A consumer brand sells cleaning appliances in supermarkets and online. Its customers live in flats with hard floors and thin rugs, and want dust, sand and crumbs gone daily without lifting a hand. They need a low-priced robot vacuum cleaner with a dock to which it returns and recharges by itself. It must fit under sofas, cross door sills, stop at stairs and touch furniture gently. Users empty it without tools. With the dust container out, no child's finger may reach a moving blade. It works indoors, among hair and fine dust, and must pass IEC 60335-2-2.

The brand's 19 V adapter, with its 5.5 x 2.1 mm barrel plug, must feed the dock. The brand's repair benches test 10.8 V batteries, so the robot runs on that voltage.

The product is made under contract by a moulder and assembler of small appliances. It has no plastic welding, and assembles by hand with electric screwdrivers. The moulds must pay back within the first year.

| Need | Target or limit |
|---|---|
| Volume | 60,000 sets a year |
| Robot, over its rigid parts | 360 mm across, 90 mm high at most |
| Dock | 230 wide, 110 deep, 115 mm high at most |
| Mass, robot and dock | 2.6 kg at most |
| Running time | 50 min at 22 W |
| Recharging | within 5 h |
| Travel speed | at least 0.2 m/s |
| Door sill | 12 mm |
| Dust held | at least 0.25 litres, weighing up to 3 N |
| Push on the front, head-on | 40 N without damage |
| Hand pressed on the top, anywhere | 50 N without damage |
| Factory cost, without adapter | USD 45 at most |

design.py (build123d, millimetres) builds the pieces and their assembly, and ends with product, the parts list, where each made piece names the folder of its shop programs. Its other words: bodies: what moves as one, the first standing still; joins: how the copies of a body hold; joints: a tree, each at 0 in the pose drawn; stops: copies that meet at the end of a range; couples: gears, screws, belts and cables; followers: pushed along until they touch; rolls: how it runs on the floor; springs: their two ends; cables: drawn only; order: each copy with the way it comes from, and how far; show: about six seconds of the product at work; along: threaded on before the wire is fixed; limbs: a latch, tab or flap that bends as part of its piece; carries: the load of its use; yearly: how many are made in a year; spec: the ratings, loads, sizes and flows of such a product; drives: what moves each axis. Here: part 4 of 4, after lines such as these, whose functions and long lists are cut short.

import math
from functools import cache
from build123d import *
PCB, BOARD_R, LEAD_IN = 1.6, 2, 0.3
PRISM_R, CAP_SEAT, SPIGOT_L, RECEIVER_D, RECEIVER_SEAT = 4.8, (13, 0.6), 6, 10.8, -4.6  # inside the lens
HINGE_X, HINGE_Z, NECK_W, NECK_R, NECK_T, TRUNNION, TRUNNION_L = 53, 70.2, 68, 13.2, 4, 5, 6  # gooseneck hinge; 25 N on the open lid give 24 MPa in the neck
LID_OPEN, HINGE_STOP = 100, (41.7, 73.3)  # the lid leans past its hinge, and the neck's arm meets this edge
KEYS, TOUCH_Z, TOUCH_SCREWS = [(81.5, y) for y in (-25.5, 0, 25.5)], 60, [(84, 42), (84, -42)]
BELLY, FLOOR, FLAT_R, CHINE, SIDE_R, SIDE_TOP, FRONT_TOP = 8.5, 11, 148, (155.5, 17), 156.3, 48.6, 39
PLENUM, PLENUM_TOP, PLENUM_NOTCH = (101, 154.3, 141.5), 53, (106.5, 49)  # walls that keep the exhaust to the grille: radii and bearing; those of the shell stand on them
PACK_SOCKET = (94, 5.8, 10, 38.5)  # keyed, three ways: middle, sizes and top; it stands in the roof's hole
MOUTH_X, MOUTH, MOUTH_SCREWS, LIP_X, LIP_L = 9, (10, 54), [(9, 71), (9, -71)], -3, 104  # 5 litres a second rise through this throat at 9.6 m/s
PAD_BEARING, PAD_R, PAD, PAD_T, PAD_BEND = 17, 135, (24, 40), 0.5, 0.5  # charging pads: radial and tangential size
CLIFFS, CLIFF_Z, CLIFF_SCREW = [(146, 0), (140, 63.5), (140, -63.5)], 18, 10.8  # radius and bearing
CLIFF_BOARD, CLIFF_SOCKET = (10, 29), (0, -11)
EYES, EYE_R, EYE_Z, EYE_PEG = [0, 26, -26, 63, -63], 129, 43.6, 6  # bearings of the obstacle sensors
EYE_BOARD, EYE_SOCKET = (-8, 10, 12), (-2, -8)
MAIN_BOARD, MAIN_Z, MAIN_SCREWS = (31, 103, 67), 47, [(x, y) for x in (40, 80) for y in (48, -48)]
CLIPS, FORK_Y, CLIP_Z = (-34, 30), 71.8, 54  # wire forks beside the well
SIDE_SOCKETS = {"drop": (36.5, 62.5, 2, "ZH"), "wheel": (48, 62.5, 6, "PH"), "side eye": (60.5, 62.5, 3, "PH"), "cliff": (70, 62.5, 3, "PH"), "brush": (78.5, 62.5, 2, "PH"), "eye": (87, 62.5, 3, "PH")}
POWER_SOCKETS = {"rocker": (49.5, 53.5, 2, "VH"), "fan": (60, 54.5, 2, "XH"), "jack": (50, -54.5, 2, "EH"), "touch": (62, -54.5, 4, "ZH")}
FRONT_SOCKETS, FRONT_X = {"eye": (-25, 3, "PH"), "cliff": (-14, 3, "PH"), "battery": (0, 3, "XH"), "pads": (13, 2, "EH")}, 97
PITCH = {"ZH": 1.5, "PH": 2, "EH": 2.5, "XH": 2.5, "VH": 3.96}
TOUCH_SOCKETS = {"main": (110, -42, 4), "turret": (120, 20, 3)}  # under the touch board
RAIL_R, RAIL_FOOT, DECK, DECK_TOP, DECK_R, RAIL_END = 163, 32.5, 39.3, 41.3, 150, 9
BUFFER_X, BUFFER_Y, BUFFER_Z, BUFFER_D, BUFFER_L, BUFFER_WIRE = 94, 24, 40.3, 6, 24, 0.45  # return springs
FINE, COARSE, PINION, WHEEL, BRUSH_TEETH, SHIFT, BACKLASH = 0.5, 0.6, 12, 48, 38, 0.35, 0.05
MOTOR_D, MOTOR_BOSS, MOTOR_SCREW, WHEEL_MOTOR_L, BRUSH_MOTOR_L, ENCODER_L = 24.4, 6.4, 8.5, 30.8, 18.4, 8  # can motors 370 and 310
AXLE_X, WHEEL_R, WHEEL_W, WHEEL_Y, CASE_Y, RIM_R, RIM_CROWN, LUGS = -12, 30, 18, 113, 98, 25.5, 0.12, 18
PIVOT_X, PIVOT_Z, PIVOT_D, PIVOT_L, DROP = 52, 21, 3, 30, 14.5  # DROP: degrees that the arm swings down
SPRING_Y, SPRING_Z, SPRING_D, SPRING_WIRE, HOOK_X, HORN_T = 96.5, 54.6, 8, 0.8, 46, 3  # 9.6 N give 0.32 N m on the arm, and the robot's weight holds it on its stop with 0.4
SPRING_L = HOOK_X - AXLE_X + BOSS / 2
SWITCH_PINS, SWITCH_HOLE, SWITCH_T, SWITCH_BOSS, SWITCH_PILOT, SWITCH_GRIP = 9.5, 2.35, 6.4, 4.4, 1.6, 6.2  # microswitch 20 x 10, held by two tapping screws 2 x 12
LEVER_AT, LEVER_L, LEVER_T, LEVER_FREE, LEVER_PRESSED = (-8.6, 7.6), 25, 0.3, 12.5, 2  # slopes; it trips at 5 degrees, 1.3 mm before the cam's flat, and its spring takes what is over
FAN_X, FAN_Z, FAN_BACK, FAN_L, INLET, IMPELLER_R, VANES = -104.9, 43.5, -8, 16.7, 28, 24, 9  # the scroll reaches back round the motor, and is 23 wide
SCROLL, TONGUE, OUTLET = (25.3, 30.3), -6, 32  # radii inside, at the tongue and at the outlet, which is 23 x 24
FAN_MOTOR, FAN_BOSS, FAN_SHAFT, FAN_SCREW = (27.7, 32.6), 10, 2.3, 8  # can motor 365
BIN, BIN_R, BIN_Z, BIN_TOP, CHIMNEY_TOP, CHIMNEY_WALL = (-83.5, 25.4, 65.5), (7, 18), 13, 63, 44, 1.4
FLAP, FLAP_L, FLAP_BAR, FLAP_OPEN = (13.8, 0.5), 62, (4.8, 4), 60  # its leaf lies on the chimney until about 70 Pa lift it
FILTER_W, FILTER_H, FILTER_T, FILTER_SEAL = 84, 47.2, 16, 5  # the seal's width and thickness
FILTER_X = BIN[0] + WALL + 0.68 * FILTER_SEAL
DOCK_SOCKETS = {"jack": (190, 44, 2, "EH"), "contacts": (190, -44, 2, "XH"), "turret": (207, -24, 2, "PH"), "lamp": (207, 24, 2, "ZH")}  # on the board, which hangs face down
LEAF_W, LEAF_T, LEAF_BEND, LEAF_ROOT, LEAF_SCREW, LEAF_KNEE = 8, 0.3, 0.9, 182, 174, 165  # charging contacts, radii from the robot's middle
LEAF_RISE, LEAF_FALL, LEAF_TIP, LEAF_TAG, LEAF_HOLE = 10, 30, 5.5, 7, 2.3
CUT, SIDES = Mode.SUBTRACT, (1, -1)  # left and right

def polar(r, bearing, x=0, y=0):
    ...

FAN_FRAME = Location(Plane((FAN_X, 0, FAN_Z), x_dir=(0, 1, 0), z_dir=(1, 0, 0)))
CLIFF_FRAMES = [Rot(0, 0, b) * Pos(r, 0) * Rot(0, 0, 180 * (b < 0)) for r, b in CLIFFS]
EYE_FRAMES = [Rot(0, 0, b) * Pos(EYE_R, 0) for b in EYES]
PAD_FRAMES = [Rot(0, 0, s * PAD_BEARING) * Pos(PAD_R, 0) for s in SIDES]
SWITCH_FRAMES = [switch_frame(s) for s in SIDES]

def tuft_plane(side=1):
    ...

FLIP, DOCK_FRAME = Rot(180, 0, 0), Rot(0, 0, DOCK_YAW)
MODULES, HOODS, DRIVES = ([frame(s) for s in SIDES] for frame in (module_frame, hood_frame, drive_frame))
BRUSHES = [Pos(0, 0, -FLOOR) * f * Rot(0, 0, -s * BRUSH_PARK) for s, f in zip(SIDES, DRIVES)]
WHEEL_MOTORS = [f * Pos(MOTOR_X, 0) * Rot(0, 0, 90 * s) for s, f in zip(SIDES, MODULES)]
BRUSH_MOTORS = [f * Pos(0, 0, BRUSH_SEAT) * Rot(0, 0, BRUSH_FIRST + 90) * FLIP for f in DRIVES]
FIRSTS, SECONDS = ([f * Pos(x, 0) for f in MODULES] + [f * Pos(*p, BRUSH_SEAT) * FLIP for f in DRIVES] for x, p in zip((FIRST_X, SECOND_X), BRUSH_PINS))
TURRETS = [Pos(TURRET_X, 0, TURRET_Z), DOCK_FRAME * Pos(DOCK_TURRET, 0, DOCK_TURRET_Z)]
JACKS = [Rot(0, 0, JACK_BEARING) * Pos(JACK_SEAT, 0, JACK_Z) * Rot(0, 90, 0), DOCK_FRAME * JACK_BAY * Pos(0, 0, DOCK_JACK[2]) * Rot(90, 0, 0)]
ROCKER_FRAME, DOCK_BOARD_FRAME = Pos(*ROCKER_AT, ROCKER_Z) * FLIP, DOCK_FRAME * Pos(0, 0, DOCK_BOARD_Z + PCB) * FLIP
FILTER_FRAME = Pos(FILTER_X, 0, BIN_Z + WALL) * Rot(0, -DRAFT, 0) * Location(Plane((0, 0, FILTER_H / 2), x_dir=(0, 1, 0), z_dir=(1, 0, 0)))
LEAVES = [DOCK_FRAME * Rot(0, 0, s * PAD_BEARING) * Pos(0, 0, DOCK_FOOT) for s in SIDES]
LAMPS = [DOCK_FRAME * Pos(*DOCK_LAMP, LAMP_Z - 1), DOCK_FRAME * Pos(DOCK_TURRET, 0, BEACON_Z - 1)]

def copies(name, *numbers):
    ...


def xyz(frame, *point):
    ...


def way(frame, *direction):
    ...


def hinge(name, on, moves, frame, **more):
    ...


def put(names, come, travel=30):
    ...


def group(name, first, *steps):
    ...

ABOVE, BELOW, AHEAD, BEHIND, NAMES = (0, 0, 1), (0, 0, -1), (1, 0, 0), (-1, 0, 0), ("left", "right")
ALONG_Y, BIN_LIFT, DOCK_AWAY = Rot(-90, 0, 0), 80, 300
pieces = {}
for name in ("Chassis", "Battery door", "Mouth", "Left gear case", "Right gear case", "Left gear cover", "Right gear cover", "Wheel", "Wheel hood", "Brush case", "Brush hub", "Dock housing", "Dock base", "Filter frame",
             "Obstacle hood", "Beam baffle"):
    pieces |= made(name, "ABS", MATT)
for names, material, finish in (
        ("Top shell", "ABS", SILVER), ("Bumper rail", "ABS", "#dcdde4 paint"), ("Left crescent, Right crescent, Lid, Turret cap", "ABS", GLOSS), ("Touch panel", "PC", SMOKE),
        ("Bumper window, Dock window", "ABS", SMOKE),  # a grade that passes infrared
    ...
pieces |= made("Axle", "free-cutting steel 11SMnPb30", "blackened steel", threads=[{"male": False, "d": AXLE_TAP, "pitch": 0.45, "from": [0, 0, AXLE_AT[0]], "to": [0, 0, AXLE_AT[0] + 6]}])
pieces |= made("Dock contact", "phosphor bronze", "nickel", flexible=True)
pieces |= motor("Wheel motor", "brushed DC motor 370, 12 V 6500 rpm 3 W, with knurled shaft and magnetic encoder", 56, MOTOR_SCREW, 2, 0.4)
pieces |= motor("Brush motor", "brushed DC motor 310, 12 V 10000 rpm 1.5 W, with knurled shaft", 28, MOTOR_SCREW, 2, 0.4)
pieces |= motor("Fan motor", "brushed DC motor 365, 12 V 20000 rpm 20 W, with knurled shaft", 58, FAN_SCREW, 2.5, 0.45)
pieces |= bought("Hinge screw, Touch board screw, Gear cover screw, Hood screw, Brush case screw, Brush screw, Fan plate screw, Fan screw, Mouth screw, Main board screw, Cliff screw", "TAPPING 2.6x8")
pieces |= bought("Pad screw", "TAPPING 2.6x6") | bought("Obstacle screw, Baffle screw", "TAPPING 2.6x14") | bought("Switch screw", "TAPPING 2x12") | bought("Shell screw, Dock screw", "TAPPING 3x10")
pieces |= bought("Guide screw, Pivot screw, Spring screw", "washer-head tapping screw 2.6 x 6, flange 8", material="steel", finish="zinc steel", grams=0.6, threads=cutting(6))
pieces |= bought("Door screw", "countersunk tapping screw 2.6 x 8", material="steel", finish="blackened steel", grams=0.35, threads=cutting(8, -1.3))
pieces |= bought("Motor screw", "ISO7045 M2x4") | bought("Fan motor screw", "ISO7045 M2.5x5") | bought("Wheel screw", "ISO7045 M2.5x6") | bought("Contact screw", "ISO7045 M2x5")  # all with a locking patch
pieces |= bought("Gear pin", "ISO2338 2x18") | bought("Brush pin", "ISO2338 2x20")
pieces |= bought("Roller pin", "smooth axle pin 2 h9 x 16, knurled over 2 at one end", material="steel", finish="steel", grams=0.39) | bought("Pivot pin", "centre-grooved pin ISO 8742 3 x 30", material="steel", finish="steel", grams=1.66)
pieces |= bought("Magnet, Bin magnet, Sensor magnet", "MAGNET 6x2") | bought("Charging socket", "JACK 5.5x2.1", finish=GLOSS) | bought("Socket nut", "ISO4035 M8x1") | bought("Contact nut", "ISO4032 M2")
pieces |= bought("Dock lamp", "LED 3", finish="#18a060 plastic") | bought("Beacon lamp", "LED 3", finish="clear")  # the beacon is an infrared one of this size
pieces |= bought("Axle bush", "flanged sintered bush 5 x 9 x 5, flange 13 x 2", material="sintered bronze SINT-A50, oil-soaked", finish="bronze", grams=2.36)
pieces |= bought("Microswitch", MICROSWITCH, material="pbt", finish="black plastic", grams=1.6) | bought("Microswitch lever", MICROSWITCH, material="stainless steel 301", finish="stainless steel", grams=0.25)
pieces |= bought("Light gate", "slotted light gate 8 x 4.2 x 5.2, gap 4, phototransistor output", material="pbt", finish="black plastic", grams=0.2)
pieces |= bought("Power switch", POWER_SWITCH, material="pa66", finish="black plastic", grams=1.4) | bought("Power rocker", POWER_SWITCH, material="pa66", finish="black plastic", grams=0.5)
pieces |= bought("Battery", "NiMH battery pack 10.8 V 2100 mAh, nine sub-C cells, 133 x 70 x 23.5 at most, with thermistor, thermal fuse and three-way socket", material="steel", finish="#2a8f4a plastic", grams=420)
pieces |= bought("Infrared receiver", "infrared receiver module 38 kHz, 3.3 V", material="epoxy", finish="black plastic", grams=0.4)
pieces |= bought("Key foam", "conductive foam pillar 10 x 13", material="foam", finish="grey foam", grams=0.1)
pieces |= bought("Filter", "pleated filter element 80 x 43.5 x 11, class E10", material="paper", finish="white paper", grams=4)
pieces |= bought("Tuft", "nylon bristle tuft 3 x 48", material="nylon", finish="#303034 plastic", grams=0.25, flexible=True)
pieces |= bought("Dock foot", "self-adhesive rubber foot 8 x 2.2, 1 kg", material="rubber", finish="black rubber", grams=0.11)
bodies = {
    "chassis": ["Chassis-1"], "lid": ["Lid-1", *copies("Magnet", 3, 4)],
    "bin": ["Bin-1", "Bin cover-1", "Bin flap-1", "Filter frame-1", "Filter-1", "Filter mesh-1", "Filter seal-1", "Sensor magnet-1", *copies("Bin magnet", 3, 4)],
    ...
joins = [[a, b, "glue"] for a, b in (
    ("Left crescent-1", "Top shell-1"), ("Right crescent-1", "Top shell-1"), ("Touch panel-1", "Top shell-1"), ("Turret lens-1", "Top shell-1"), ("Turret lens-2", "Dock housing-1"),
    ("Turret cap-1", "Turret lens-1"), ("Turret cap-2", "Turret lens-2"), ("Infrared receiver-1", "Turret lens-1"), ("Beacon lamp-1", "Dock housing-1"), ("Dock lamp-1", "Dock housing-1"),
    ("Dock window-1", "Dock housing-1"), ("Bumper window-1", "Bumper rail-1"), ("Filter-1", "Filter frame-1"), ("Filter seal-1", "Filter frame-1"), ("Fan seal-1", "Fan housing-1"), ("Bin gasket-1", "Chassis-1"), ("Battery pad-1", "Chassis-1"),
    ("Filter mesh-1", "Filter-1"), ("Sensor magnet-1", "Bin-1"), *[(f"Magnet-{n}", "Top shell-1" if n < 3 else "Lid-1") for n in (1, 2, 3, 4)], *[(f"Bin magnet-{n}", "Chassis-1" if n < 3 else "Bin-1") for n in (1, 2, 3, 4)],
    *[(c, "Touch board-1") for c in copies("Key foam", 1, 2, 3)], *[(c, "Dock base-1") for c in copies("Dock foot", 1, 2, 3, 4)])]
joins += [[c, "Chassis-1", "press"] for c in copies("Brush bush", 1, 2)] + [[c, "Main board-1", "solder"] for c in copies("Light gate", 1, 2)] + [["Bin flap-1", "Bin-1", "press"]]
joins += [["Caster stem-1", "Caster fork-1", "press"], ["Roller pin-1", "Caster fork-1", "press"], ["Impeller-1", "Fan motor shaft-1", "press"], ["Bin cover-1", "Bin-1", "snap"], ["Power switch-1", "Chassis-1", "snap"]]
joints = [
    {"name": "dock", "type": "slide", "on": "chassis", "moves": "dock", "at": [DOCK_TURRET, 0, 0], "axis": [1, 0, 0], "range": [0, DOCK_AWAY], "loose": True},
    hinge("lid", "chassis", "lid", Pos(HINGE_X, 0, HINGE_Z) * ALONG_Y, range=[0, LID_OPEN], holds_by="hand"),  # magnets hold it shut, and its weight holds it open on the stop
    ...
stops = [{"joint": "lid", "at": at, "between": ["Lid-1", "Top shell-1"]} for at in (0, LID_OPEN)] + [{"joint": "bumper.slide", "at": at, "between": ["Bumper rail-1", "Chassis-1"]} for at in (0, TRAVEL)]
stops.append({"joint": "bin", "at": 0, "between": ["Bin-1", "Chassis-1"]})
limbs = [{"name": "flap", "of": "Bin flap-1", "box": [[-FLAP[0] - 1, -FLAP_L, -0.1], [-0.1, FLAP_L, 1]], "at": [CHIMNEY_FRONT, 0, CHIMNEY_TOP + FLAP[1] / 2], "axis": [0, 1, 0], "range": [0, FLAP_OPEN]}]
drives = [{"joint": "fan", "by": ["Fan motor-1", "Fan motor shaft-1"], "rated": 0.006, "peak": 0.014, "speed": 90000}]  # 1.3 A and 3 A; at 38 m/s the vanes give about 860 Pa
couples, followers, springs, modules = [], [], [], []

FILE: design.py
for k, (s, side) in enumerate(zip(SIDES, NAMES)):
    n, odd, even, arm, frame = k + 1, 2 * k + 1, 2 * k + 2, f"{side} arm", MODULES[k]
    case, cover, lid_screws = f"{side.title()} gear case-1", f"{side.title()} gear cover-1", copies("Gear cover screw", 3 * k + 1, 3 * k + 2, 3 * k + 3)
    bodies[arm] = [case, cover, f"Wheel motor-{n}", f"Pivot pin-{n}", *lid_screws, *copies("Axle bush", odd, even), *copies("Gear pin", odd, even), *copies("Motor screw", odd, even)]
    bodies[f"{side} wheel"] = [f"{name}-{n}" for name in ("Axle", "Axle gear", "Wheel", "Tyre", "Wheel screw")]
    bodies[f"{side} brush"] = [f"{name}-{n}" for name in ("Brush gear", "Brush hub", "Brush screw", "Felt washer")] + copies("Tuft", odd, even)
    joins += [[c, case, "press"] for c in (f"Axle bush-{odd}", f"Pivot pin-{n}")] + [[f"Axle bush-{even}", cover, "press"]]
    joins += [[f"Axle gear-{n}", f"Axle-{n}", "press"], [f"Tyre-{n}", f"Wheel-{n}", "press"]]  # the tyre is stretched over the rim and its keys
    joins += [[c, f"Brush hub-{n}", "glue"] for c in (*copies("Tuft", odd, even), f"Felt washer-{n}")]
    joints.append(hinge(f"{side} suspension", "chassis", arm, Pos(PIVOT_X, s * CASE_Y, PIVOT_Z) * Rot(90, 0, 0), range=[0, DROP], lifted=True))
    stops += [{"joint": f"{side} suspension", "at": 0, "between": [case, f"Wheel hood-{n}"]}, {"joint": f"{side} suspension", "at": DROP, "between": [case, "Chassis-1"]}]
    springs.append({"copy": f"Wheel spring-{n}", "from": ["chassis", [HOOK_X - SPRING_L, s * SPRING_Y, SPRING_Z]], "to": [arm, [HOOK_X, s * SPRING_Y, SPRING_Z]]})
    springs.append({"copy": f"Bumper spring-{n}", "from": ["chassis", [BUFFER_X, s * BUFFER_Y, BUFFER_Z]], "to": ["bumper", [BUFFER_X + BUFFER_L, s * BUFFER_Y, BUFFER_Z]]})
    # Each train: what it turns, on which body, its copies' number, last gear and its teeth, places and sense, ratings at the joint
    for what, on, m, last, count, places, sense, rated, peak, speed in (
            ("wheel", arm, n, f"Axle gear-{n}", WHEEL, (frame, SECONDS[k], FIRSTS[k], WHEEL_MOTORS[k]), FLIP if s > 0 else Pos(), 0.1, 0.3, 480),
            ("brush", "chassis", n + 2, f"Brush gear-{n}", BRUSH_TEETH, (BRUSHES[k] * FLIP, SECONDS[k + 2], FIRSTS[k + 2], BRUSH_MOTORS[k]), Pos() if s > 0 else FLIP, 0.03, 0.1, 850)):
        names, gears = [f"{side} {what}{part}" for part in ("", " second gear", " first gear", " rotor")], [last, f"Second gear-{m}", f"First gear-{m}", f"Pinion-{m}"]
        bodies |= {names[1]: [gears[1]], names[2]: [gears[2]], names[3]: [gears[3], f"{what.title()} motor shaft-{n}"]}
        joins.append([gears[3], f"{what.title()} motor shaft-{n}", "press"])
        joints += [hinge(name, on, name, place * sense) for name, place in zip(names, places)]
        couples += [{"follows": names[j + 1], "drive": names[j], "ratio": -(WHEEL if j else count) / PINION, "between": [gears[j + 1], gears[j]]} for j in range(3)]
        drives.append({"joint": names[0], "by": [f"{what.title()} motor-{n}", f"{what.title()} motor shaft-{n}"], "rated": rated, "peak": peak, "speed": speed})
    name = f"{side} drop switch"
    bodies[name] = [f"Microswitch lever-{n}"]
    joints.append(hinge(name, "chassis", name, SWITCH_FRAMES[k] * Pos(*LEVER_AT, SWITCH_T / 2) * FLIP, range=[0, LEVER_FREE - 1]))
    followers.append({"joint": name, "between": [f"Microswitch lever-{n}", case], "toward": -1})
    inboard, outboard = (0, -s, 0), (0, s, 0)
    modules += [
        group(f"{side} axle", f"Axle-{n}", put(f"Axle gear-{n}", inboard)),
        group(f"{side} cover", cover, put(f"Axle bush-{even}", outboard)),
        group(f"{side} shod wheel", f"Wheel-{n}", put(f"Tyre-{n}", outboard)),
        group(f"{side} wheel module", case, put([f"Axle bush-{odd}", f"Pivot pin-{n}", *copies("Gear pin", odd, even)], inboard, 40), put([f"Wheel motor-{n}", f"Wheel motor shaft-{n}"], outboard),
              put(copies("Motor screw", odd, even), inboard), put(f"Pinion-{n}", inboard), put(f"First gear-{n}", inboard), put(f"Second gear-{n}", inboard), put(f"@{side} axle", inboard, 50),
              put(f"@{side} cover", inboard), put(lid_screws, inboard), put(f"@{side} shod wheel", outboard, 45), put(f"Wheel screw-{n}", outboard)),
        put(f"@{side} wheel module", ABOVE, 80), put(copies("Pivot screw", odd, even), ABOVE, 60), put(f"Wheel hood-{n}", ABOVE, 70), put(copies("Hood screw", odd, even), ABOVE, 60),
        put(f"Wheel spring-{n}", ABOVE), put(f"Spring screw-{n}", ABOVE),
        put([f"Brush bush-{n}", *copies("Brush pin", odd, even)], ABOVE, 60), put(f"Brush gear-{n}", ABOVE, 70), put(f"Second gear-{n + 2}", ABOVE, 60), put(f"First gear-{n + 2}", ABOVE, 60),
        group(f"{side} brush motor", f"Brush case-{n}", put([f"Brush motor-{n}", f"Brush motor shaft-{n}"], ABOVE), put(copies("Motor screw", odd + 4, even + 4), BELOW), put(f"Pinion-{n + 2}", BELOW)),
        put(f"@{side} brush motor", ABOVE, 60), put(copies("Brush case screw", 3 * k + 1, 3 * k + 2, 3 * k + 3), ABOVE, 45),
        group(f"{side} brush head", f"Brush hub-{n}", *[put(f"Tuft-{m}", way(BRUSHES[k], *tuft_plane(t).z_dir)) for m, t in zip((odd, even), SIDES)], put(f"Felt washer-{n}", ABOVE)),
        put(f"@{side} brush head", BELOW), put(f"Brush screw-{n}", BELOW),
    ]

order = [
    {"put": ["Chassis-1"]}, put(copies("Charging pad", 1, 2), BELOW), put(copies("Pad screw", 1, 2), BELOW),
    group("caster", "Caster fork-1", put("Caster roller-1", BELOW), put("Roller pin-1", (0, 1, 0))), put("@caster", BELOW), put("Caster stem-1", ABOVE, 50),
    group("mouth", "Mouth-1", put("Mouth lip-1", ABOVE)), put("@mouth", BELOW), put(copies("Mouth screw", 1, 2), BELOW), put("Bin gasket-1", ABOVE, 60), put(copies("Bin magnet", 1, 2), ABOVE, 60),
    put(copies("Cliff window", *range(1, 7)), ABOVE, 60), put(copies("Cliff board", 1, 2, 3), ABOVE, 60), put(copies("Cliff screw", 1, 2, 3), ABOVE, 60),
    put(["Power switch-1", "Power rocker-1"], BELOW, 35), put("Charging socket-1", way(JACKS[0], 0, 0, 1)), {"put": ["Socket nut-1"], "path": [way(JACKS[0], 0, 0, -14), [0, 0, 40]]},
    *[put([f"Microswitch-{n}", f"Microswitch lever-{n}"], ABOVE, 60) for n in (1, 2)], put(copies("Switch screw", 1, 2, 3, 4), ABOVE, 60), *modules,
    group("fan", "Fan plate-1", put(["Fan motor-1", "Fan motor shaft-1"], BEHIND), put(copies("Fan motor screw", 1, 2), AHEAD), put("Impeller-1", AHEAD), put("Fan housing-1", AHEAD),
          put(copies("Fan plate screw", 1, 2, 3), BEHIND, 50), put("Fan seal-1", AHEAD)),
    put("@fan", ABOVE, 70), put(copies("Fan screw", 1, 2), ABOVE, 55),
    group("bumper", "Bumper rail-1", put("Bumper window-1", ABOVE)), put("@bumper", ABOVE, 45), put(copies("Guide screw", 1, 2), ABOVE, 45), put(copies("Bumper spring", 1, 2), ABOVE, 45),
    put(copies("Obstacle board", 1, 2, 3, 4, 5), ABOVE), put(copies("Obstacle hood", 1, 2, 3, 4, 5), ABOVE), put(copies("Obstacle screw", 1, 2, 3, 4, 5), ABOVE, 40),
    group("main board", "Main board-1", put(copies("Light gate", 1, 2), BELOW)), put("@main board", ABOVE), put(copies("Main board screw", 1, 2, 3, 4), ABOVE, 35),
    put("Battery pad-1", BELOW, 40), put("Battery-1", BELOW, 40), put("Battery door-1", BELOW), put(copies("Door screw", 1, 2, 3, 4), BELOW),
    group("filter", "Filter frame-1", put("Filter-1", way(FILTER_FRAME, 0, 0, 1)), put("Filter mesh-1", way(FILTER_FRAME, 0, 0, 1)), put("Filter seal-1", BEHIND)),
    group("bin", "Bin-1", put(copies("Bin magnet", 3, 4), BELOW), put("Sensor magnet-1", AHEAD), put("Bin flap-1", ABOVE), put("@filter", ABOVE, 55), put("Bin cover-1", ABOVE)), put("@bin", ABOVE, 65),
    group("lid", "Lid-1", put(copies("Magnet", 3, 4), BELOW)), group("keys", "Touch board-1", put(copies("Key foam", 1, 2, 3), ABOVE)),
    group("top", "Top shell-1", put(copies("Magnet", 1, 2), ABOVE), put(["Left crescent-1", "Right crescent-1"], ABOVE), put("Touch panel-1", ABOVE), put("Turret lens-1", ABOVE), put("Infrared receiver-1", BELOW, 50),
          put("Turret cap-1", ABOVE), {"put": ["@lid"], "turn": {"at": [HINGE_X, 0, HINGE_Z], "axis": [0, 1, 0], "angle": 85}, "path": [[-1.2, 0, -2.1], [-1.6, 0, -1.8], [-30, 0, 0], [0, 0, 30]]},
          put(copies("Hinge cap", 1, 2), BELOW, 60), put(copies("Hinge screw", 1, 2, 3, 4), BELOW, 60), put("@keys", BELOW, 60), put(copies("Touch board screw", 1, 2), BELOW, 55)),
    put("@top", ABOVE, 60), put(copies("Shell screw", 1, 2, 3, 4, 5, 6), BELOW, 65),
    group("dock top", "Dock housing-1", put("Dock window-1", way(DOCK_FRAME, -1, 0, 0), 60), put("Turret lens-2", ABOVE), put("Turret cap-2", ABOVE), put(["Dock lamp-1", "Beacon lamp-1"], BELOW, 95),
          put("Charging socket-2", way(JACKS[1], 0, 0, 1), 40), {"put": ["Socket nut-2"], "path": [way(JACKS[1], 0, 0, -14), [0, 0, -30]]}, put("Dock board-1", BELOW, 65),
          put("Beam baffle-1", BELOW, 60), put(copies("Baffle screw", 1, 2), BELOW, 65)),
    group("dock", "Dock base-1", put(copies("Dock contact", 1, 2), ABOVE, 60), put(copies("Contact screw", 1, 2), BELOW), put(copies("Contact nut", 1, 2), ABOVE, 60),
          put(copies("Dock foot", 1, 2, 3, 4), BELOW), put("@dock top", ABOVE, 65), put(copies("Dock screw", 1, 2), BELOW, 70)),
    put("@dock", AHEAD, 80),
]


def lead(d, finish, points, body="chassis", end=None):
    """A wire through these points; its last ones may lie on another body."""
    points, through = [Vector(p) for p in points], []
    for k, p in enumerate(points):
        ways = [(b - a).normalized() for a, b in ((points[max(k - 1, 0)], p), (p, points[min(k + 1, len(points) - 1)])) if a != b]
        through.append([end if end and k >= len(points) - 2 else body, [round(v, 2) for v in p], [round(v, 3) for v in sum(ways[1:], ways[0]).normalized()]])
    return {"d": d, "finish": finish, "through": through}


def harness(colours, start, route, end, d=1.2, body="chassis", last=None):
    """One wire a colour: from its pin, beside the others along the route, to its terminal."""
    colours = colours.split()
    beside = lambda k: Vector(0.6, 0.6, 0.4) * d * (k - (len(colours) - 1) / 2) * 0.9
    return [lead(d, f"{colour} plastic", [*start[k][::-1], *[Vector(p) + beside(k) for p in route], *end[k]], body, last) for k, colour in enumerate(colours)]


def pins(frame, at, ways, pitch=2, along=(1, 0, 0), mouth=(0, 0, 7)):
    """For each way of a socket, from pin 1 on: a point before its mouth, and its contact."""
    places = [Vector(at) + Vector(along) * pitch * (k - (ways - 1) / 2) for k in range(ways)]
    return [[xyz(frame, *(p + Vector(mouth))), xyz(frame, *p)] for p in places]


def plug(x, y, ways, series):
    return pins(Pos(), (x, y, MAIN_Z + PCB + 0.3), ways, PITCH[series], mouth=(0, 0, 11 if series == "VH" else 7))


def front_plug(name):
    """A lying socket that opens forward; an EH socket counts its pins from the other end."""
    y, ways, series = FRONT_SOCKETS[name]
    return pins(Pos(), (FRONT_X - 2, y, MAIN_Z + PCB + 2), ways, PITCH[series], (0, -1 if series == "EH" else 1, 0), (11, 0, 0.4))


def cliff_plug(k):
    return pins(CLIFF_FRAMES[k], (*CLIFF_SOCKET, CLIFF_Z + PCB + 0.3), 3, mouth=(0, 0, 9))


def eye_plug(k):
    return pins(EYE_FRAMES[k], (*EYE_SOCKET, EYE_Z + PCB + 0.3), 3)


def dock_plug(name, along=(1, 0, 0)):
    x, y, ways, series = DOCK_SOCKETS[name]
    return pins(DOCK_BOARD_FRAME, (x, y, PCB + 0.3), ways, PITCH[series], along, (0, 0, 10))


def in_dock(*points):
    return [xyz(DOCK_FRAME, *p) for p in points]


# Rails
#   PACK   10.8 V, 2 A running and 3 A at most, from the battery through a slow 3 A fuse on the main board and then the power switch
#   3V3    0.08 A, from a step-down regulator that the pack or the charger's 19 V feeds, so a flat robot wakes on the dock; under 9 V it shuts off, and the pack gives 0.1 mA
#          controller, encoders, pulsed sensors, light gates, Hall switch and touch board
#   CHARGE 19 V, 0.5 A, from the robot's socket, or from the dock's socket through its fuse, its switch, the contacts and the pads; the dock switches on only when a probe of 0.1 mA finds the robot
#          a step-down stage with its own current loop charges the pack with 0.62 A in 3.9 hours; the controller ends the charge by the pack's voltage and warmth
# Loads and inputs, each on its own plug of the main board
#   wheel motors (0.17 A, limited to 0.43 A, which spares the gears) on two H-bridges, their encoders on the same lead; brush motors (0.12 A) and fan (1.3 A, started softly) on three low-side switches with diodes
#   the right brush's socket has its poles the other way round, so both brushes sweep inward; without the bin, the Hall switch holds the fan's switch off
#   three cliff and five obstacle sensors, two drop switches, the bumper's two light gates and the pack's thermistor on analogue inputs; the turret's receiver by way of the touch board
#   the power switch cuts the pack from every drive; there are no brakes and no stop button
# Motors, sockets, lamps, receiver and dock contacts come to the line with their leads and plugs on; pads and switches take push-on receptacles.
FINE_WIRE, SENSOR, SUPPLY, MOTOR, SWITCH = 0.9, "orange yellow black", "red black", "red blue", "green black"
cables = []
for k, s in enumerate(SIDES):
    at = lambda *points: [(x, s * y, z) for x, y, z in points]
    socket = lambda name: plug(SIDE_SOCKETS[name][0], s * SIDE_SOCKETS[name][1], *SIDE_SOCKETS[name][2:])
    tabs = pins(SWITCH_FRAMES[k], (-3.6, -9.7, SWITCH_T / 2), 2, 8.8, mouth=(0, -7, -2 * s))
    encoder = pins(WHEEL_MOTORS[k], (11.2, 0, -WHEEL_MOTOR_L - 4.7), 6, 2, (0, 1, 0), (8, 0, 0))
    cables += harness("white brown red black yellow", socket("wheel"), at((49, 70, 60.5), (53, 96, 60.5), (41, 122, 58)), encoder, FINE_WIRE, last=f"{NAMES[k]} arm")
    cables += harness(MOTOR, socket("brush"), at((79, 69, 60), (82, 84, 60)), pins(BRUSH_MOTORS[k], (0, 0, -BRUSH_MOTOR_L - 2.6), 2, 2 * MOTOR_D / 3, mouth=(0, 0, -2.4)))
    cables += harness(SWITCH, socket("drop"), at((35.5, 68, 57.5), (CLIPS[1], FORK_Y, 53.6), (-15, FORK_Y, 53), (CLIPS[0], FORK_Y, 53.4), (-55, 75, 50), (-69, 77, 37)), tabs)
    cables += harness(SENSOR, socket("cliff"), at((70, 70, 60), (70, 92, 56), (74.5, 111, 52), (78, 118, 43)), cliff_plug(k + 1), FINE_WIRE)
    cables += harness(SENSOR, socket("side eye"), at((60, 70, 60.5), (58, 100, 59)), eye_plug(k + 3), FINE_WIRE)
    cables += harness(SENSOR, socket("eye"), at((93, 61, 60.5), (106, 58, 59)), eye_plug(k + 1), FINE_WIRE)
    tag = pins(PAD_FRAMES[k], (-PAD[0] / 2 - 1.05, 0, BELLY + 9), 1, mouth=(0, 0, 6))
    cables += harness(SUPPLY.split()[k], front_plug("pads")[k:], ([(112, 14, 44), (112, 19, 31)], [(113, 11, 44), (113, 0, 32), (113, -22, 28)])[k], tag)
fork = lambda s, z: [(46, s * 63, 62), (38, s * 69.5, z + 3), (CLIPS[1], s * FORK_Y, z), (-15, s * FORK_Y, z - 0.5), (CLIPS[0] + 10, s * FORK_Y, z), (CLIPS[0], s * FORK_Y, z)]
cables += harness("red red", plug(*POWER_SOCKETS["rocker"]), fork(1, 56.4) + [(-58, 77, 55), (-76, 84, 50)], pins(ROCKER_FRAME, (2.5, 0, -16), 2, 5, mouth=(0, 0, -8)), 1.5)
cables += harness(MOTOR, plug(*POWER_SOCKETS["fan"]), fork(1, 59.2) + [(-58, 73, 58), (-75, 73.5, 52), (*polar(PLENUM_NOTCH[0], PLENUM[2]), PLENUM_NOTCH[1] + 0.5), (-92, 56, 50), (-114, 42, 52), (-136, 26, 50)], pins(FAN_FRAME, (0, 0, -FAN_MOTOR[1] - 2.6), 2, 2 * FAN_MOTOR[0] / 3, mouth=(0, 0, -5)))
cables += harness(SUPPLY, plug(*POWER_SOCKETS["jack"]), fork(-1, 56.4) + [(-56, -76, 55), (-74, -86, 50)], pins(JACKS[0], (0, 0, -13), 2, 4, (0, 1, 0), (0, 0, -9)))
cables += harness("red white black", front_plug("battery"), [(111, -3, 46), (101, -11, 41), (70, -12, 40.5), (60, -2, 40.5), (70, 7, 40.5), (84, 2, 43)],  # its loop lets the pack out of the bay to be unplugged
                  pins(Pos(), (PACK_SOCKET[0], 0, PACK_SOCKET[3] - 4.9), 3, 2.5, (0, 1, 0), (-0.4, 0, 7.4)), 1.5)
cables += harness(SENSOR, front_plug("cliff"), [(114, -15.5, 46), (122, -16, 38), (138, -14, 35)], cliff_plug(0), FINE_WIRE)
cables += harness(SENSOR, front_plug("eye"), [(114, -21, 54.5), (122, -12, 56)], eye_plug(0), FINE_WIRE)
under = lambda name, along, mouth: pins(Pos(), (*TOUCH_SOCKETS[name][:2], TOUCH_Z - 1.2), TOUCH_SOCKETS[name][2], 1, along, mouth)
cables += harness("red black white black", plug(*POWER_SOCKETS["touch"]), [(67, -52, 59), (72, -42, 56), (72, -6, 55.5), (80, 3, 55.5), (89, -6, 55.5), (91, -40, 55.5), (97, -53, 57), (105, -55, 58.5)],  # its loop lets the shell be lifted and unplugged
                  under("main", (-1, 0, 0), (0, -6, 0)), 0.7)
cables += harness("red black yellow", under("turret", (0, -1, 0), (7, 0, -0.4)), [(137, 10, 56), (144, 3, 55)], pins(TURRETS[0], (0, 0, RECEIVER_SEAT - 0.9), 3, 0.8, (0, 1, 0), (-0.6, 0.4, -3)), 0.7)
cables += harness(SUPPLY, dock_plug("jack"), in_dock((186, -47, 30)), pins(JACKS[1], (0, 0, -13), 2, 4, mouth=(0, 0, -7)), body="dock")
loops = [(194, 30, 40), (206, 0, 38), (209, -14, 26), (204, 0, 14), (190, 34, 16), (179, 49, 24)], [(187, 30, 36), (184, 4, 22), (194, -12, 16), (198, -16, 32), (190, -30, 40), (180, -42, 30)]
for k, between in enumerate(loops):  # each is about 160 long, so the housing can lie beside the base while they are plugged in
    cables += harness(SUPPLY.split()[k], dock_plug("contacts")[k:], in_dock(*between), pins(LEAVES[k], (LEAF_ROOT, 0, LEAF_TAG - 0.5), 1), body="dock")
for name, lamp in zip(("lamp", "turret"), LAMPS):
    y = -DOCK_SOCKETS[name][1]
    route = in_dock((211, y, 43), (214.8, y, 49), (214.8, y, 60), (205, y, 69))
    cables += harness(MOTOR if name == "turret" else SUPPLY, dock_plug(name, (0, 1, 0)), route, pins(lamp, (0, 0, -3.6), 2, 2.5, mouth=(0, 0, -5)), FINE_WIRE, "dock")

product = {
    "name": "Robot vacuum cleaner with charging dock",
    "yearly": 60000,
    "pieces": pieces, "bodies": bodies, "joins": joins, "joints": joints, "stops": stops, "couples": couples, "followers": followers, "limbs": limbs, "springs": springs, "drives": drives,
    "rolls": {"along": [1, 0, 0], "wheels": [["left wheel", "Tyre-1"], ["right wheel", "Tyre-2"], ["caster roller", "Caster roller-1"]]},
    "carries": [{"on": ["Bin-1"], "newtons": 3}],  # a full bin: 0.6 litres less the filter and the inlet
    "cables": cables,
    "order": order,
    "show": [
        {"move": {"roll": -DOCK_AWAY, "dock": DOCK_AWAY}, "seconds": 1.3},
        {"move": {"roll": -60, "dock": 60, "left brush": 1080, "right brush": 1080, "fan": 7200, "flap": FLAP_OPEN}, "seconds": 1.8, "steady": True},
        {"move": {"roll": 0, "dock": 0, "flap": 0}, "seconds": 0.6},
        {"move": {"lid": LID_OPEN}, "seconds": 0.7}, {"move": {"bin": BIN_LIFT}, "seconds": 0.7}, {"move": {"bin": 0}, "seconds": 0.5}, {"move": {"lid": 0}, "seconds": 0.6},
    ],
    "spec": {"grams": 2340, "volts": 10.8, "watts": 22, "run_hours": 0.83,
             "flows": [{"of": "air", "in": [MOUTH_X, 0, BELLY], "out": [FILTER_X + FILTER_T + 10, 0, FAN_Z - 5], "open": {"flap": FLAP_OPEN}, "bore": 8},  # up to the filter, and on from behind it through the guard
                       {"of": "air", "in": [BIN[0], 0, FAN_Z], "out": xyz(FAN_FRAME, OUTLET - 2, (TONGUE - SCROLL[1]) / 2, (FAN_BACK + FAN_L) / 2), "bore": 4}],
             "loads": [{"on": "Bumper rail-1", "newtons": 40, "way": [-1, 0, 0], "at": [RAIL_R, 0, DECK - 2]}]},
}
